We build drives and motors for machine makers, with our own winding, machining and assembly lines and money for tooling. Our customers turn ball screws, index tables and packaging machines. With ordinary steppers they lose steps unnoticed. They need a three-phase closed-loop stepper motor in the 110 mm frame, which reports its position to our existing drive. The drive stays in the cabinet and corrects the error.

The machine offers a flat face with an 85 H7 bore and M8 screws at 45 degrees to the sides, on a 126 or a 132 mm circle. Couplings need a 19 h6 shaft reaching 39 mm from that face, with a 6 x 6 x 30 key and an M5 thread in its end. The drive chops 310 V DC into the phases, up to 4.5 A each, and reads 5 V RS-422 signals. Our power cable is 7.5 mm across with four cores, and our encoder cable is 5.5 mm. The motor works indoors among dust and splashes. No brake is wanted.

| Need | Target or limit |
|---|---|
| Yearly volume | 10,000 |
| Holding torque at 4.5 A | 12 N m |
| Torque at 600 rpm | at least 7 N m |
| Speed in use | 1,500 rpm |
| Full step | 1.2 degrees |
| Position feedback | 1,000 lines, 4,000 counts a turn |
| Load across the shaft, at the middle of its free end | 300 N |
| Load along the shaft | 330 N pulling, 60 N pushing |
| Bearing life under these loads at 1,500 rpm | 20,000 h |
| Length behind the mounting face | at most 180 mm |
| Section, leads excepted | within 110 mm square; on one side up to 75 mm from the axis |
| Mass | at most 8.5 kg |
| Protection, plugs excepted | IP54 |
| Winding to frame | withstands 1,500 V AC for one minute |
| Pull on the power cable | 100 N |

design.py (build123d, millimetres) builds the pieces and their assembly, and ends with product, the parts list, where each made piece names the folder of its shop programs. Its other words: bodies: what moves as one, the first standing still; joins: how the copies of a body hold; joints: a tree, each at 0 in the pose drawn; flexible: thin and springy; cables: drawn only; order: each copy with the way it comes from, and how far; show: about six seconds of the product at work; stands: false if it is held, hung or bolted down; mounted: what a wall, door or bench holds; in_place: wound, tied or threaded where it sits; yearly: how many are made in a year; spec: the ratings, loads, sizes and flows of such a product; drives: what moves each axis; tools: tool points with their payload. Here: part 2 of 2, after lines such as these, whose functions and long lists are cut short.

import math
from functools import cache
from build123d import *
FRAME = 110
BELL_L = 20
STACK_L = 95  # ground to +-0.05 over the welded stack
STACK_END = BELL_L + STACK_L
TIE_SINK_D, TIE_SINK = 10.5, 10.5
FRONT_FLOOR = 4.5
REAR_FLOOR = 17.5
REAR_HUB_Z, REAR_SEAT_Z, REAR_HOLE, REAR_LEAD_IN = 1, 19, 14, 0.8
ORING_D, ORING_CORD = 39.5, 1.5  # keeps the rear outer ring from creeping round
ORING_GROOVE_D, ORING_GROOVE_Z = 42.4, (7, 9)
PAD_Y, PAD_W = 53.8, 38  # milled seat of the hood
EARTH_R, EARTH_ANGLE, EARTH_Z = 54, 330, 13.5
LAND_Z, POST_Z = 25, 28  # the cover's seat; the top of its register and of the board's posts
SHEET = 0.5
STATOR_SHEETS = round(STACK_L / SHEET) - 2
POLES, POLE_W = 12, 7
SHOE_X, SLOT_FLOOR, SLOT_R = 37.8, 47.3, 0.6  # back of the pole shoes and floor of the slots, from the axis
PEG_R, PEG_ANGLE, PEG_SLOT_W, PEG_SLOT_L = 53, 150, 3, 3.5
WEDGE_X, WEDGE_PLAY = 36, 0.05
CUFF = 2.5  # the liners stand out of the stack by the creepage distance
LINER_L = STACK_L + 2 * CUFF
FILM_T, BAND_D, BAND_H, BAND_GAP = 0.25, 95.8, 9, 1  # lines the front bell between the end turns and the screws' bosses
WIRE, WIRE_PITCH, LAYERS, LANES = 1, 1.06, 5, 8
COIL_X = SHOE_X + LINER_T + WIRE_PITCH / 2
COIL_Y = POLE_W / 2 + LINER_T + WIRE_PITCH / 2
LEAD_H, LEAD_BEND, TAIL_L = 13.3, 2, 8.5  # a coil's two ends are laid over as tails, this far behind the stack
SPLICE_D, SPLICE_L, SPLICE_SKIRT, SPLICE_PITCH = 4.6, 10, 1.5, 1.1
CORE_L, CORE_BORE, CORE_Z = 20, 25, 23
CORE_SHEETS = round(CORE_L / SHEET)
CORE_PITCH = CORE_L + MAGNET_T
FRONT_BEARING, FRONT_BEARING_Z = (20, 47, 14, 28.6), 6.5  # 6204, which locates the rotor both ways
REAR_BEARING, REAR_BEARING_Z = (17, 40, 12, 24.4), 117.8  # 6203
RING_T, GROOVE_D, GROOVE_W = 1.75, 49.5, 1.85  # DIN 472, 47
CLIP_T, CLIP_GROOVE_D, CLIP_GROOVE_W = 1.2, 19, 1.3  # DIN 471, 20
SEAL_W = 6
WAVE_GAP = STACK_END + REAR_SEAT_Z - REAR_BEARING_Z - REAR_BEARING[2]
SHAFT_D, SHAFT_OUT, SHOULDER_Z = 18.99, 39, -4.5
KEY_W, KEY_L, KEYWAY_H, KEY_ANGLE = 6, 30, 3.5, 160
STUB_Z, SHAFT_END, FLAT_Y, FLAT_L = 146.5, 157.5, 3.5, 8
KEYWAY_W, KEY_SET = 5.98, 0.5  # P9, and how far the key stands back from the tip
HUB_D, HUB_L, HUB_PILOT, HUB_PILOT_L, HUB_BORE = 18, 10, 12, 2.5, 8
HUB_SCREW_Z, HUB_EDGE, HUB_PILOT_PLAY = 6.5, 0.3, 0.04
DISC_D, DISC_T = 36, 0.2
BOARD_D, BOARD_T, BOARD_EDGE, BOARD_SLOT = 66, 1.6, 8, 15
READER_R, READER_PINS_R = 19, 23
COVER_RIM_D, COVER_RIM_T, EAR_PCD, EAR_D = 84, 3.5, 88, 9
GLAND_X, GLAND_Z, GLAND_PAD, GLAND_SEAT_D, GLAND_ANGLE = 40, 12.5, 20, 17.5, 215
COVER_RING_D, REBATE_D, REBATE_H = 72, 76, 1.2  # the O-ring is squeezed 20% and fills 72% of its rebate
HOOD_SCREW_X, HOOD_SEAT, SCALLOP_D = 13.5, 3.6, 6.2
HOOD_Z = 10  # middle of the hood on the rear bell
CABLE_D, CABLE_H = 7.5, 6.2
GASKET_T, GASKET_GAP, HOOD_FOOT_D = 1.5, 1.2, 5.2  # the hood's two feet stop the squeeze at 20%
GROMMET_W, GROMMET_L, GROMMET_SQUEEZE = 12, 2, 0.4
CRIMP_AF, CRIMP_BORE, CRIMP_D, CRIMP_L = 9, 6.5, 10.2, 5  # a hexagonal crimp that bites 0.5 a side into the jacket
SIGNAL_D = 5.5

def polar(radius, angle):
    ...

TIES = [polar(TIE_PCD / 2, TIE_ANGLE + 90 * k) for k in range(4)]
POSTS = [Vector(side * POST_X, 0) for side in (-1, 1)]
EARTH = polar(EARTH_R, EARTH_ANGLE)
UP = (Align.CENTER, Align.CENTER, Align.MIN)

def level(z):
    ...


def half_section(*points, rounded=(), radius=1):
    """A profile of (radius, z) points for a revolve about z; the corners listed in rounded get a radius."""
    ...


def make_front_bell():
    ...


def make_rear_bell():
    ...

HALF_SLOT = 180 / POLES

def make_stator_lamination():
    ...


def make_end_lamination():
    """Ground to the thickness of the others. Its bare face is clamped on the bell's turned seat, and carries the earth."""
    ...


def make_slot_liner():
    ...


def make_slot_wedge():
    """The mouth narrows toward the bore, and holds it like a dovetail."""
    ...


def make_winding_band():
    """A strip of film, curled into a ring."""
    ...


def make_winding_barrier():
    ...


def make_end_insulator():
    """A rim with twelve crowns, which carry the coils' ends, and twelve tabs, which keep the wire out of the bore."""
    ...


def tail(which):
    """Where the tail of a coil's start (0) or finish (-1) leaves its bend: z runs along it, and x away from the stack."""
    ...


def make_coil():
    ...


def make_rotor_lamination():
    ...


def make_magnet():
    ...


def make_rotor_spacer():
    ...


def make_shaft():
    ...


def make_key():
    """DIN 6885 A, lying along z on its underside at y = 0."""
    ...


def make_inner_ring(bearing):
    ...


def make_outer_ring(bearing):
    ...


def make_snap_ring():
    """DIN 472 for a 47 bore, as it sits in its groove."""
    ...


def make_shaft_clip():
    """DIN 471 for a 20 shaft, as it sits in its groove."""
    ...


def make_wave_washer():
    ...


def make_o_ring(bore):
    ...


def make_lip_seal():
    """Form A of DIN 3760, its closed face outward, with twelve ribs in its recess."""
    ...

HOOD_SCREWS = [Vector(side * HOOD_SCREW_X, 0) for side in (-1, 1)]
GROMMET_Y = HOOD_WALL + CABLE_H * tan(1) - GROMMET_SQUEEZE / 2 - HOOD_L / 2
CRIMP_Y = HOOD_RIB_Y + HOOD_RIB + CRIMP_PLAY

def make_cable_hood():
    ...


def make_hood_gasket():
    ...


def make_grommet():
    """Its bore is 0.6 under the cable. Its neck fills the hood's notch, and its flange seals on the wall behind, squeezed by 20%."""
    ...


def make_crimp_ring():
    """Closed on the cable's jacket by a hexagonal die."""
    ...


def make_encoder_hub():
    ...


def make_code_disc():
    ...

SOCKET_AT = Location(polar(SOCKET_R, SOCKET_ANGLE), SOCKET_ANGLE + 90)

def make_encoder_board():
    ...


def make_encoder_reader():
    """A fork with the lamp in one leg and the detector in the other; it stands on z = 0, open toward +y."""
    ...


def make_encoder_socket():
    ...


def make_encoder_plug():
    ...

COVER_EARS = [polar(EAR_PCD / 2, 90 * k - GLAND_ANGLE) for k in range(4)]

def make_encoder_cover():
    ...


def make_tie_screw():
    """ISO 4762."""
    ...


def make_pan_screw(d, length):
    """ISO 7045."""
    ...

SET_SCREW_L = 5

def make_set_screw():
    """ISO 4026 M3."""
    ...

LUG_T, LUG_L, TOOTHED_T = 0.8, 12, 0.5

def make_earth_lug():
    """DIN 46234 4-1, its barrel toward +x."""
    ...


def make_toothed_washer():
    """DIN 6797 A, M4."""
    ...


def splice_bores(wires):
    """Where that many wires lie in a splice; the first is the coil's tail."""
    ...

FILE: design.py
def parallel_splice(wires):
    """DIN 46341 A 2.5, 7 long, as crimped on its stripped wires, in a heat-shrink cap."""
    with BuildPart() as splice:
        Cylinder(SPLICE_D / 2, SPLICE_L, align=UP)
        fillet(splice.edges().group_by(Axis.Z)[-1], 1)
        Cylinder(SPLICE_D / 2 - 0.35, SPLICE_SKIRT, align=UP, mode=Mode.SUBTRACT)
        with Locations(splice_bores(wires)):
            Cylinder(WIRE / 2, TAIL_L, align=UP, mode=Mode.SUBTRACT)
    return splice.part


def make_lead_splice():
    """A coil's start and a core of the cable, 1.54 mm2."""
    return parallel_splice(2)


def make_star_splice():
    """The finishes of the three phases, 2.36 mm2."""
    return parallel_splice(3)


GLAND_L, GLAND_THREAD = 22, 8


def make_gland():
    """M12 x 1.5."""
    with BuildPart() as gland:
        revolve(half_section((3, -GLAND_THREAD), (6, -GLAND_THREAD), (6, 5.5), (7.4, 5.5), (7.4, 17), (6, GLAND_L), (3, GLAND_L)), Axis.Z)
        for z, high in ((0, 3.5), (5.5, 10)):
            with BuildSketch(level(z)):
                RegularPolygon(7.5, 6, major_radius=False)
                Circle(3, mode=Mode.SUBTRACT)
            extrude(amount=high)
    return gland.part


POWER_PLUG_H, SIGNAL_PLUG_H = 10, 16


def make_power_plug():
    """Four pins in two rows at 4.2, with a latch; the cable comes in at y = 0."""
    with BuildPart() as plug:
        with Locations((0, 7, 0)):
            Cylinder(4.4, 14, rotation=(90, 0, 0))
        with Locations((0, 20, 0)):
            Box(9.8, 12, POWER_PLUG_H)
        with Locations([(x, 30.5, z) for x in (-2.1, 2.1) for z in (-2.1, 2.1)]):
            Box(3.6, 9, 3.6)
            Cylinder(0.9, 9, rotation=(90, 0, 0), mode=Mode.SUBTRACT)
        with BuildSketch(Plane.YZ):
            Polygon((22, 5), (25, 5), (25, 6.6), (31, 6.6), (31, 5.6), (33, 6.6), (33, 7.8), (17, 8.4), (17, 7.2), (22, 6.6), align=None)
        extrude(amount=1.8, both=True)
    return plug.part


def make_signal_plug():
    """A moulded high-density D-sub of 15 pins, shell size E, with two thumb screws; the cable comes in at y = 0."""
    with BuildPart() as plug:
        with Locations((0, 6, 0)):
            Cylinder(5, 12, rotation=(90, 0, 0))
        with Locations([(0, y, 0) for y in (2, 5, 8)]):
            Cylinder(5.8, 1.6, rotation=(90, 0, 0))
        with BuildSketch():
            Polygon((-9.5, 11), (9.5, 11), (9.5, 26), (16.5, 26), (16.5, 40), (-16.5, 40), (-16.5, 26), (-9.5, 26), align=None)
            fillet(vertices().group_by(Axis.Y)[0], 4)
        extrude(amount=SIGNAL_PLUG_H / 2, both=True)
        for d, start, end in ((5.6, 6, 16), (3.6, 16, 26), (2.8, 40, 45)):
            with Locations([(side * 12.5, (start + end) / 2, 0) for side in (-1, 1)]):
                Cylinder(d / 2, end - start, rotation=(90, 0, 0))
        with BuildSketch(Plane.XZ.offset(-40)):
            Trapezoid(18.8, 9, 80)
            fillet(vertices(), 2.4)
            offset(amount=-0.4, mode=Mode.SUBTRACT)
            for row in (-1, 0, 1):
                with Locations([(2.29 * (k - 2 + (0.25 if row else -0.25)), 1.98 * row) for k in range(5)]):
                    Circle(0.38)
        extrude(amount=-6)
    return plug.part


MOTOR = Plane((0, 0, FRAME / 2), x_dir=(-1, 0, 0), z_dir=(0, 1, 0)).location
ROTOR = MOTOR * Rot(Z=KEY_ANGLE - 90)
REAR = MOTOR * Pos(Z=STACK_END)
HOOD = Pos(0, STACK_END + HOOD_Z, FRAME / 2 + PAD_Y + GASKET_GAP)
BOARD_TOP = REAR * Pos(Z=POST_Z + BOARD_T)
COVER = REAR * Pos(Z=LAND_Z) * Rot(Z=GLAND_ANGLE)
GLAND = COVER * Location((GLAND_X, 0, GLAND_Z), (0, 90, 0))
LUG = REAR * Location(EARTH + Vector(0, 0, EARTH_Z), (0, 0, EARTH_ANGLE + 110)) * Rot(X=180)
POWER_PLUG = Pos(-18, 216, POWER_PLUG_H / 2)
SIGNAL_PLUG = Location((18, 224, SIGNAL_PLUG_H / 2), (0, 0, 180))
POLE_ANGLES = [360 / POLES * k for k in range(POLES)]
PHASE_STARTS, STAR_POLE = {"U": 270, "V": 300, "W": 330}, 240  # each phase goes on to the pole 90 degrees further


def on_tail(pole, which):
    """The tail of the start (0) or the finish (-1) of the coil on that pole."""
    return REAR * Rot(Z=pole) * Pos(COIL_X, 0) * tail(which).location


SPLICES = [on_tail(pole, 0) * Pos(-splice_bores(2)[0]) for pole in PHASE_STARTS.values()]
STAR = on_tail(STAR_POLE, -1) * Pos(-splice_bores(3)[0])


def core_sheet(k):
    """The second core of each stack lies turned over."""
    core, sheet = divmod(k, CORE_SHEETS)
    z = CORE_Z + core * CORE_PITCH + sheet * SHEET
    return ROTOR * (Location((0, 0, z + SHEET), (0, 180, 0)) if core % 2 else Pos(Z=z))


if __name__ == "__main__":
    stator_lamination, end_lamination, rotor_lamination, wedge = make_stator_lamination(), make_end_lamination(), make_rotor_lamination(), make_slot_wedge()
    liner, insulator, coil, splice, magnet = make_slot_liner(), make_end_insulator(), make_coil(), make_lead_splice(), make_magnet()
    tie_screw, hood_screw, board_screw, cover_screw = make_tie_screw(), make_pan_screw(3, 8), make_pan_screw(3, 8), make_pan_screw(3, 8)
    assembly = Compound(children=[
        MOTOR * make_front_bell(),  # Front bell-1
        REAR * make_rear_bell(),  # Rear bell-1
        *[MOTOR * Pos(Z=BELL_L + (k + 1) * SHEET) * stator_lamination for k in range(STATOR_SHEETS)],  # Stator lamination
        *[MOTOR * Pos(Z=z) * end_lamination for z in (BELL_L, STACK_END - SHEET)],  # End lamination
        *[MOTOR * Rot(Z=pole + HALF_SLOT) * Pos(SLOT_FLOOR, 0, BELL_L - CUFF) * liner for pole in POLE_ANGLES],  # Slot liner
        MOTOR * Pos(Z=BELL_L) * Rot(Z=2 * PEG_ANGLE) * Rot(X=180) * insulator,  # End insulator-1
        REAR * insulator,  # End insulator-2
        *[REAR * Rot(Z=pole) * Pos(COIL_X, 0) * coil for pole in POLE_ANGLES],  # Coil
        *[MOTOR * Rot(Z=pole + HALF_SLOT) * Location((WEDGE_X, 0, BELL_L + STACK_L / 2), (180 * (k % 2), 0, 0)) * wedge for k, pole in enumerate(POLE_ANGLES)],  # Slot wedge
        *[place * splice for place in SPLICES],  # Lead splice
        STAR * make_star_splice(),  # Star splice-1
        MOTOR * Pos(Z=FRONT_FLOOR) * make_winding_band(),  # Winding band-1
        REAR * Pos(Z=REAR_FLOOR - FILM_T) * make_winding_barrier(),  # Winding barrier-1
        *[MOTOR * Location(tie + Vector(0, 0, TIE_SINK), (180, 0, 0)) * tie_screw for tie in TIES],  # Tie screw
        ROTOR * make_shaft(),  # Shaft-1
        ROTOR * Pos(0, SHAFT_D / 2 - KEYWAY_H, KEY_SET - SHAFT_OUT + KEY_L / 2) * make_key(),  # Key-1
        *[core_sheet(k) * rotor_lamination for k in range(4 * CORE_SHEETS)],  # Rotor lamination
        *[ROTOR * Pos(Z=CORE_Z + CORE_L + k * CORE_PITCH) * magnet for k in (0, 2)],  # Magnet
        ROTOR * Pos(Z=CORE_Z + CORE_L + CORE_PITCH) * make_rotor_spacer(),  # Rotor spacer-1
        MOTOR * Pos(Z=FRONT_BEARING_Z) * make_inner_ring(FRONT_BEARING),  # Front bearing inner ring-1
        MOTOR * Pos(Z=FRONT_BEARING_Z) * make_outer_ring(FRONT_BEARING),  # Front bearing outer ring-1
        MOTOR * Pos(Z=REAR_BEARING_Z) * make_inner_ring(REAR_BEARING),  # Rear bearing inner ring-1
        MOTOR * Pos(Z=REAR_BEARING_Z) * make_outer_ring(REAR_BEARING),  # Rear bearing outer ring-1
        MOTOR * Pos(Z=FRONT_BEARING_Z - RING_T) * make_snap_ring(),  # Snap ring-1
        ROTOR * Pos(Z=FRONT_BEARING_Z - CLIP_T) * make_shaft_clip(),  # Shaft clip-1
        REAR * Pos(Z=REAR_SEAT_Z - WAVE_GAP) * make_wave_washer(),  # Wave washer-1
        REAR * Pos(Z=sum(ORING_GROOVE_Z) / 2) * make_o_ring(ORING_D),  # O-ring-1
        MOTOR * Pos(Z=FRONT_BEARING_Z - RING_T - SEAL_W) * make_lip_seal(),  # Lip seal-1
        LUG * make_toothed_washer(),  # Toothed washer-1
        LUG * Pos(Z=TOOTHED_T) * make_earth_lug(),  # Earth lug-1
        LUG * Pos(Z=TOOTHED_T + LUG_T) * make_pan_screw(4, 6),  # Earth screw-1
        HOOD * Pos(Z=-(GASKET_GAP + GASKET_T) / 2) * make_hood_gasket(),  # Hood gasket-1
        HOOD * Location((0, GROMMET_Y + GROMMET_L, 0), (90, 0, 0)) * make_grommet(),  # Grommet-1
        HOOD * Location((0, CRIMP_Y, CABLE_H), (-90, 0, 0)) * make_crimp_ring(),  # Crimp ring-1
        HOOD * make_cable_hood(),  # Cable hood-1
        *[HOOD * Pos(screw + Vector(0, 0, HOOD_SEAT)) * hood_screw for screw in HOOD_SCREWS],  # Hood screw
        ROTOR * Pos(Z=STUB_Z) * make_encoder_hub(),  # Encoder hub-1
        ROTOR * Pos(Z=STUB_Z + HUB_PILOT_L - DISC_T) * make_code_disc(),  # Code disc-1
        ROTOR * Location((0, FLAT_Y + SET_SCREW_L, STUB_Z + HUB_SCREW_Z), (-90, 0, 0)) * make_set_screw(),  # Set screw-1
        REAR * Pos(Z=POST_Z) * make_encoder_board(),  # Encoder board-1
        BOARD_TOP * Pos(0, -READER_R) * make_encoder_reader(),  # Encoder reader-1
        BOARD_TOP * SOCKET_AT * make_encoder_socket(),  # Encoder socket-1
        BOARD_TOP * SOCKET_AT * Pos(Z=1.5) * make_encoder_plug(),  # Encoder plug-1
        *[BOARD_TOP * Pos(post) * board_screw for post in POSTS],  # Board screw
        COVER * Pos(Z=REBATE_H / 2) * make_o_ring(COVER_RING_D),  # Cover O-ring-1
        COVER * make_encoder_cover(),  # Encoder cover-1
        *[COVER * Pos(ear + Vector(0, 0, COVER_RIM_T)) * cover_screw for ear in COVER_EARS],  # Cover screw
        GLAND * make_gland(),  # Gland-1
        POWER_PLUG * make_power_plug(),  # Power plug-1
        SIGNAL_PLUG * make_signal_plug(),  # Signal plug-1
    ])


def stop(place, point, heading):
    """A point of a cable and its heading there, given on a placed piece."""
    point, ahead = (place * Pos(point)).position, (place * Pos(Vector(point) + Vector(heading).normalized())).position
    return ["frame", [round(v, 2) for v in point], [round(v, 3) for v in ahead - point]]


def cable(d, finish, *stops):
    return {"d": d, "finish": finish, "through": list(stops)}


JUMPER_D, CORE_D, SIGNAL_CORE_D = 1.4, 1.8, 1
HEAD_Z = CUFF + COIL_Y + (LAYERS - 0.5) * WIRE_PITCH  # top of the end turns, 6 under the rear bell's floor
JUMPER_R, LANE_R, LANE_PITCH, LANE_Z = 43.5, 39, 1.9, 15.1  # the cores run in four lanes over the jumpers
JACKET_END = HOOD_Z + CRIMP_Y + CRIMP_L + 0.3
CORE_BEND = 3 * CORE_D


def round_ring(radius, angle, z, way, lean=0):
    """A point on the winding's ring, heading anticlockwise (1) or clockwise (-1), and leaning outward by so many degrees."""
    return stop(REAR, polar(radius, angle) + Vector(0, 0, z), polar(1, angle + way * (90 - lean)))


def from_finish(pole):
    return stop(on_tail(pole, -1), (0, 0, TAIL_L), (0, 0, 1))


def into_splice(place, bore):
    return stop(place, bore + Vector(0, 0, SPLICE_SKIRT), (0, 0, 1))


def jumper(pole):
    """Sleeved wire from that coil's finish to the next start of its phase; it lies on the end turns between, and is varnished down with them."""
    return cable(JUMPER_D, "white plastic", from_finish(pole), round_ring(JUMPER_R, pole + 58, HEAD_Z + JUMPER_D / 2, 1, 9),
                 stop(on_tail(pole + 90, 0), (0, 0, TAIL_L), (0, 0, -1)))


def power_core(colour, lane, leaves_at, *rest):
    """From the jacket's end in the hood down through the window, and clockwise along its lane to the angle at which it leaves it."""
    x, radius = (lane - 1.5) * LANE_PITCH, LANE_R + lane * LANE_PITCH
    in_jacket = Vector(math.copysign(1.1, x), PAD_Y + GASKET_GAP + CABLE_H + (1.1 if lane in (0, 3) else -1.1), JACKET_END)
    angles = range(76, leaves_at - 360, -30)
    return cable(CORE_D, colour + " plastic", stop(REAR, in_jacket, ((x - in_jacket.X) / CORE_BEND, 0, 1)),
                 stop(REAR, (x, in_jacket.Y - CORE_BEND, JACKET_END + CORE_BEND), (0, -1, 0)),
                 *(round_ring(radius, angle, LANE_Z, -1) for angle in (*angles, leaves_at)), *rest)


def phase_core(colour, lane):
    pole = list(PHASE_STARTS.values())[lane]
    return power_core(colour, lane, pole + 16, round_ring(47, pole, LANE_Z, -1, 4), into_splice(SPLICES[lane], splice_bores(2)[1]))


def signal_core(k, colour):
    """From the gland over the reader to pin k + 1 of the board's plug."""
    lane = k - 2.5
    return cable(SIGNAL_CORE_D, colour + " plastic", stop(GLAND, polar(1.3, (75, 135, 15, 195, 315, 255)[k]) + Vector(0, 0, -GLAND_THREAD - 2), (0, 0, -1)),
                 stop(BOARD_TOP, (-4, -13.5 + 1.2 * lane, 13.2), (1, -0.1, 0)),
                 stop(BOARD_TOP * SOCKET_AT, (2 * lane, 5.5, 13), (0, -1, -0.1)), stop(BOARD_TOP * SOCKET_AT, (2 * lane, 0, 8), (0, 0, -1)))


def copies(name, count):
    return [f"{name}-{k + 1}" for k in range(count)]


def chained(names, how):
    return [[a, b, how] for a, b in zip(names, names[1:])]


def put(names, way, travel):
    """One step a copy."""
    return [{"put": [name], "from": way, "travel": travel} for name in names]


def heading(place, way):
    return stop(place, (0, 0, 0), way)[2]


FRONT, BACK, ABOVE, BELOW = [0, -1, 0], [0, 1, 0], [0, 0, 1], [0, 0, -1]
STATOR = ["End lamination-1", *copies("Stator lamination", STATOR_SHEETS), "End lamination-2"]
CORES = [copies("Rotor lamination", 4 * CORE_SHEETS)[k * CORE_SHEETS:(k + 1) * CORE_SHEETS] for k in range(4)]
ROTOR_STACK = [*CORES[0], "Magnet-1", *CORES[1], "Rotor spacer-1", *CORES[2], "Magnet-2", *CORES[3]]

product = {
    "name": "Closed-loop stepper motor",
    "yearly": 10000,
    "pieces": {
        # The front bell is black on its sides too; only its turned faces are bright
        "Front bell": {"folder": "front_bell", "material": "aluminium A380", "finish": "aluminium", "inside": "black paint"},
        "Rear bell": {"folder": "rear_bell", "material": "aluminium A380", "finish": "black paint"},
        # The electrical steel is bought insulated, the rotor's with a bonding varnish. The two thick end sheets lie beyond the rotor's cores, and are plain steel
        "Stator lamination": {"folder": "stator_lamination", "material": "electrical steel M400-50A", "finish": "black paint"},
        "End lamination": {"folder": "end_lamination", "material": "steel DC01", "finish": "black paint"},
        "Rotor lamination": {"folder": "rotor_lamination", "material": "electrical steel M400-50A", "finish": "steel"},
        "Slot liner": {"folder": "slot_liner", "material": "PET", "finish": "white plastic", "flexible": True},
        "Slot wedge": {"folder": "slot_wedge", "material": "phenolic laminate", "finish": "#8a5a2b plastic"},
        "Winding band": {"folder": "winding_band", "material": "PET", "finish": "white plastic", "flexible": True},
        "Winding barrier": {"folder": "winding_barrier", "material": "PET", "finish": "white plastic", "flexible": True},
        "End insulator": {"folder": "end_insulator", "material": "PA6-GF30 V0", "finish": "#efe9d6 plastic"},
        "Coil": {"folder": "coil", "material": "copper", "finish": "copper", "flexible": True},
        "Shaft": {"folder": "shaft", "material": "stainless steel 303", "finish": "stainless steel"},
        "Rotor spacer": {"folder": "rotor_spacer", "material": "aluminium 5052-H32", "finish": "aluminium"},
        "Cable hood": {"folder": "cable_hood", "material": "PA6-GF30 V0", "finish": "black plastic"},
        "Hood gasket": {"folder": "hood_gasket", "material": "rubber NBR", "finish": "black rubber"},
        "Grommet": {"folder": "grommet", "material": "rubber NBR", "finish": "black rubber"},
        "Encoder hub": {"folder": "encoder_hub", "material": "aluminium 6061-T6", "finish": "aluminium"},
        "Encoder board": {"folder": "encoder_board", "material": "FR4", "finish": "green plastic"},
        "Encoder cover": {"folder": "encoder_cover", "material": "aluminium A380", "finish": "black paint"},
        "Magnet": {"bought": "NdFeB ring magnet N35SH 62 x 25.2 x 3, axial", "material": "steel", "finish": "nickel", "grams": 57},
        "Front bearing inner ring": {"bought": "BEARING 6204"},
        "Front bearing outer ring": {"bought": "BEARING 6204"},
        "Rear bearing inner ring": {"bought": "BEARING 6203"},
        "Rear bearing outer ring": {"bought": "BEARING 6203"},
        "Snap ring": {"bought": "circlip DIN 472 47 x 1.75", "material": "spring steel", "finish": "blackened steel", "grams": 7, "flexible": True},
        "Shaft clip": {"bought": "circlip DIN 471 20 x 1.2", "material": "spring steel", "finish": "blackened steel", "grams": 1.3, "flexible": True},
        "Wave washer": {"bought": "crest-to-crest wave washer 39 x 32 x 0.45, three turns of four waves, 7.4 free, 120 N at 4.2", "material": "spring steel",
                        "finish": "blackened steel", "grams": 4.1, "flexible": True},
        "O-ring": {"bought": "ORING 39.5x1.5", "material": "rubber NBR"},
        "Cover O-ring": {"bought": "ORING 72x1.5", "material": "rubber NBR"},
        "Lip seal": {"bought": "shaft seal 20 x 47 x 6, form A", "material": "rubber NBR", "finish": "black rubber", "grams": 13},
        "Key": {"bought": "parallel key DIN 6885 A 6 x 6 x 30", "material": "steel C45", "finish": "steel", "grams": 8},
        "Tie screw": {"bought": "ISO4762 M6x120", "finish": "blackened steel"},
        "Hood screw": {"bought": "ISO7045 M3x8", "finish": "zinc steel"},
        "Board screw": {"bought": "ISO7045 M3x8", "finish": "zinc steel"},
        "Cover screw": {"bought": "ISO7045 M3x8", "finish": "zinc steel"},
        "Earth screw": {"bought": "ISO7045 M4x6", "finish": "zinc steel"},
        "Set screw": {"bought": "ISO4026 M3x5", "finish": "blackened steel"},
        "Toothed washer": {"bought": "toothed washer DIN 6797 A 4.3", "material": "spring steel", "finish": "zinc steel", "grams": 0.1},
        "Earth lug": {"bought": "earth ring terminal DIN 46234 4-1", "material": "copper", "finish": "tin", "grams": 0.6},
        "Lead splice": {"bought": "parallel splice terminal DIN 46341 A, 1.5 to 2.5 mm2, in a 600 V cap", "material": "copper", "finish": "white plastic", "grams": 0.6},
        "Star splice": {"bought": "star point splice terminal DIN 46341 A, 1.5 to 2.5 mm2, in a 600 V cap", "material": "copper", "finish": "white plastic", "grams": 0.6},
        "Crimp ring": {"bought": "strain-relief crimp ring for 7.5 cable, 5 long, hexagon 9", "material": "brass C260", "finish": "nickel", "grams": 1.4},
        "Code disc": {"bought": "code disc 1000 lines, 36 x 12 x 0.2", "material": "PET", "finish": "grey plastic", "grams": 0.3},
        "Encoder reader": {"bought": "forked optical encoder reader with two locating pegs, A and B, 5 V 20 mA", "material": "PC", "finish": "black plastic", "grams": 2},
        "Encoder socket": {"bought": "socket JST B6B-PH-K, 2 A", "material": "PA6", "finish": "white plastic", "grams": 0.4},
        "Encoder plug": {"bought": "plug JST PHR-6, 2 A", "material": "PA6", "finish": "white plastic", "grams": 0.4},
        "Gland": {"bought": "GLAND M12", "finish": "black plastic"},
        "Power plug": {"bought": "power plug, 4 pins in two rows, 600 V 9 A", "material": "PA6", "finish": "white plastic", "grams": 5},
        "Signal plug": {"bought": "D-sub plug HD15, moulded, 1 A", "material": "PVC", "finish": "black plastic", "grams": 22},
    },
    "bodies": {
        "frame": ["Front bell-1"],
        "rotor": ["Shaft-1", "Key-1", "Shaft clip-1", *ROTOR_STACK, "Front bearing inner ring-1", "Rear bearing inner ring-1", "Encoder hub-1", "Code disc-1", "Set screw-1"],
    },
    "joins": [
        # Four laser seams in the grooves join the stator's sheets, and bond each of them to earth
        *chained(STATOR, "weld"),
        # Insulators, liners, coils and wedges are varnished in place; the barrier is self-adhesive
        ["End insulator-1", STATOR[0], "glue"],
        ["End insulator-2", STATOR[-1], "glue"],
        *[[liner, STATOR[0], "glue"] for liner in copies("Slot liner", POLES)],
        *[[wedge, liner, "glue"] for wedge, liner in zip(copies("Slot wedge", POLES), copies("Slot liner", POLES))],
        *[[coil, "End insulator-2", "glue"] for coil in copies("Coil", POLES)],
        ["Winding barrier-1", "Rear bell-1", "glue"],
        *[[splice, f"Coil-{POLE_ANGLES.index(pole) + 1}", "crimp"] for splice, pole in zip([*copies("Lead splice", 3), "Star splice-1"], [*PHASE_STARTS.values(), STAR_POLE])],
        # Every rotor sheet is bonded to the shaft as well, and drives it by its tongue
        *chained(["Shaft-1", *ROTOR_STACK], "glue"),
        ["Front bearing inner ring-1", "Shaft-1", "press"],
        ["Rear bearing inner ring-1", "Shaft-1", "press"],
        ["Key-1", "Shaft-1", "press"],
        ["O-ring-1", "Rear bearing outer ring-1", "press"],  # it grips against turning, and lets the ring slide
        ["Lip seal-1", "Front bell-1", "press"],
        ["Code disc-1", "Encoder hub-1", "glue"],
        ["Encoder reader-1", "Encoder board-1", "solder"],
        ["Encoder socket-1", "Encoder board-1", "solder"],
        ["Encoder plug-1", "Encoder socket-1", "press"],  # held by its contacts and pulled off by hand
        # Medium-strength thread sealant locks the screws
        ["Set screw-1", "Encoder hub-1", "glue"],
        *[[screw, "Rear bell-1", "glue"] for name, count in (("Tie screw", 4), ("Cover screw", 4), ("Board screw", 2), ("Hood screw", 2)) for screw in copies(name, count)],
    ],
    "joints": [{"name": "shaft", "type": "hinge", "on": "frame", "moves": "rotor", "at": [0, FRONT_BEARING_Z + FRONT_BEARING[2] / 2, FRAME / 2], "axis": FRONT}],
    "drives": [{"joint": "shaft", "by": ["Coil-4", "Magnet-1"], "rated": 12, "peak": 12, "speed": 9000, "brake": False}],
    # The payload is the 300 N that the shaft may carry across it
    "tools": [{"on": "Shaft-1", "at": [0, -SHAFT_OUT / 2, FRAME / 2], "payload_kg": 30}],
    # Phases U, V, W: 310 V DC chopped by the drive, 4.5 A each; power plug pins 2, 1, 3, cores of 0.75 mm2 to the splices on three coil starts.
    # Earth: power plug pin 4 to the lug in the rear bell; on through the bare, clamped end faces and the weld seams to every sheet and the front bell.
    # Encoder: 5 V, 70 mA from the drive on D-sub pins 2 and 3; A+, A-, B+, B- from the board's line driver on pins 1, 13, 11, 12.
    # No brake, fan, fuse or stop button: the drive has the fuse and the current limit, and the machine's stop circuit cuts its supply.
    # The jumpers are the winding's own wire in sleeving; each wire that ends at a splice goes on, stripped, through its own bore
    "cables": [
        cable(CABLE_D, "black rubber", stop(REAR, (0, PAD_Y + GASKET_GAP + CABLE_H, JACKET_END), (0, 0, -1)),
              *(stop(Location(), *point) for point in (
                  ((0, 114, FRAME / 2 + PAD_Y + GASKET_GAP + CABLE_H), (0, -1, 0)), ((5.5, 92, 118), (0.35, -1, 0.1)), ((10.5, 66, 120), (0, -1, 0.2)), ((-9, 44, 125), (-1, 0, 0.1)),
                  ((-28.5, 66, 121.5), (0, 1, -0.25)), ((-23.5, 102, 115), (0.15, 1, -0.1)), ((-21.5, 131, 113.3), (0.03, 1, -0.02)),
                  ((-18.5, 168, 91), (0.03, 0.55, -1)), ((-18, 184, 34), (0, 0.25, -1)))),
              stop(POWER_PLUG, (0, 0, 0), (0, 1, 0))),
        *[phase_core(colour, lane) for lane, colour in enumerate(("red", "blue", "black"))],
        power_core("green", 3, 374, round_ring(49.5, 354, 13, -1, 10), stop(LUG, (LUG_L, 0, TOOTHED_T + 1.7), (-1, 0, 0))),
        *[jumper(start + turn) for start in PHASE_STARTS.values() for turn in (0, 90, 180)],
        cable(JUMPER_D, "white plastic", from_finish(STAR_POLE - 30), into_splice(STAR, splice_bores(3)[1])),
        cable(JUMPER_D, "white plastic", from_finish(STAR_POLE - 60), round_ring(41.8, STAR_POLE - 15, LEAD_H, 1), round_ring(41.6, STAR_POLE, LEAD_H + 0.5, 1, -4),
              into_splice(STAR, splice_bores(3)[2])),
        cable(SIGNAL_D, "black rubber", stop(GLAND, (0, 0, -GLAND_THREAD - 2), (0, 0, 1)), stop(GLAND, (0, 0, GLAND_L), (0, 0, 1)),
              *(stop(Location(), *point) for point in (
                  ((69, 173, 6.5), (0, 1, -0.15)), ((62, 250, SIGNAL_D / 2), (0, 1, 0)), ((40, 272, SIGNAL_D / 2), (-1, 0, 0)), ((18, 250, 4), (0, -1, 0.1)))),
              stop(SIGNAL_PLUG, (0, 0, 0), (0, 1, 0))),
        *[signal_core(k, colour) for k, colour in enumerate(("red", "white", "black", "blue", "green", "yellow"))],
    ],
    "order": [
        {"put": STATOR[:1]},
        *put(STATOR[1:], BACK, 5),
        {"put": copies("Slot liner", POLES), "from": BACK, "travel": LINER_L + 5},
        *put(["End insulator-1"], FRONT, 10),
        *put(["End insulator-2"], BACK, 10),
        {"put": copies("Coil", POLES), "in_place": "wound"},
        {"put": copies("Slot wedge", POLES), "from": BACK, "travel": LINER_L + 20},
        # On the open stator the six phase ends are stripped of their enamel and crimped: three into the star, three to the power cable's cores.
        # The cable has its crimp ring, but no plug yet. Then the winding is varnished with its jumpers and phase cores.
        *put(["Star splice-1"], heading(STAR, (0, 0, 1)), TAIL_L + 0.5),
        *[{"put": [splice], "from": heading(place, (0, 0, 1)), "travel": TAIL_L + 0.5} for splice, place in zip(copies("Lead splice", 3), SPLICES)],
        # The rear bell lies open beside the stator. The cable is fed out through its window, ring and all, and the lug on the 100 long earth core is screwed down.
        {"group": "rear", "steps": [
            {"put": ["Rear bell-1"]},
            *put(["Winding barrier-1", "Toothed washer-1", "Earth lug-1", "Earth screw-1", "O-ring-1"], FRONT, 30)]},
        *put(["@rear"], BACK, 30),
        *put(["Wave washer-1"], FRONT, 135),
        # The cores are clamped and baked on the shaft, and then ground
        {"group": "rotor", "steps": [
            {"put": ["Shaft-1"]},
            *put(ROTOR_STACK, BACK, 140),
            {"put": ["Rear bearing inner ring-1", "Rear bearing outer ring-1"], "from": BACK, "travel": 45}]},
        # The front bearing is locked in its bell; a sleeve backs its inner ring while the rotor is pressed in
        {"group": "front", "steps": [
            {"put": ["Front bell-1"]},
            {"put": ["Front bearing inner ring-1", "Front bearing outer ring-1"], "from": FRONT, "travel": 30},
            *put(["Snap ring-1"], FRONT, 15),
            *put(["Winding band-1"], BACK, 25),
            *put(["@rotor"], BACK, 65),
            *put(["Shaft clip-1"], FRONT, 50)]},
        *put(["@front"], FRONT, 165),
        {"put": copies("Tie screw", 4), "from": FRONT, "travel": 140},
        *put(["Lip seal-1"], FRONT, 50),
        *put(["Key-1"], heading(ROTOR, (0, 1, 0)), 10),
        {"group": "disc", "steps": [{"put": ["Encoder hub-1"]}, *put(["Code disc-1"], FRONT, 10)]},
        {"group": "board", "steps": [{"put": ["Encoder board-1"]}, {"put": ["Encoder reader-1", "Encoder socket-1"], "from": BACK, "travel": 10}]},
        # The disc is laid in the reader's fork, and both go on together: the hub to its shoulder, the pegs into their holes
        {"put": ["@disc", "@board"], "from": BACK, "travel": 25},
        *put(["Set screw-1"], heading(ROTOR, (0, 1, 0)), 10),
        {"put": copies("Board screw", 2), "from": BACK, "travel": 20},
        *put(["Encoder plug-1", "Cover O-ring-1"], BACK, 20),
        {"group": "cover", "steps": [{"put": ["Encoder cover-1"]}, *put(["Gland-1"], heading(GLAND, (0, 0, 1)), 15)]},
        *put(["@cover"], BACK, 30),
        {"put": copies("Cover screw", 4), "from": BACK, "travel": 35},
        # Gasket and grommet are threaded on from the cable's free end; grommet and ring go sideways into the open hood. The plug comes last.
        {"group": "hood", "steps": [{"put": ["Cable hood-1"]}, *put(["Grommet-1", "Crimp ring-1"], BELOW, 15)]},
        *put(["Hood gasket-1", "@hood"], ABOVE, 20),
        {"put": copies("Hood screw", 2), "from": ABOVE, "travel": 20},
        {"put": ["Power plug-1", "Signal plug-1"], "from": BACK, "travel": 20},
    ],
    "show": [
        {"move": {"shaft": 90}, "seconds": 0.7},
        {"move": {"shaft": 180}, "seconds": 0.7},
        *[{"move": {"shaft": 180 + 1.2 * k}, "seconds": 0.2} for k in (1, 2, 3)],
        {"move": {"shaft": 900}, "seconds": 2, "steady": True},
        {"move": {"shaft": 0}, "seconds": 2},
    ],
    # In use it is bolted on by its flange
    "stands": False,
    "mounted": ["Front bell-1"],
    "spec": {
        "grams": 7370,
        "volts": 230,  # the drive's mains, which reach the phases rectified; the encoder has 5 V of its own
        "watts": 46,  # the copper loss, without the 600 W that may go out by the shaft
        "ip": 54,  # without the plugs
        "mates": [["Front bell-1", "PCD 132"]],
        "loads": [*[{"on": "Shaft-1", "newtons": newtons, "way": way, "at": [0, -SHAFT_OUT / 2, FRAME / 2]} for newtons, way in ((300, BELOW), (330, FRONT), (60, BACK))],
                  {"joint": "shaft", "newton_metres": 12}],
    },
}
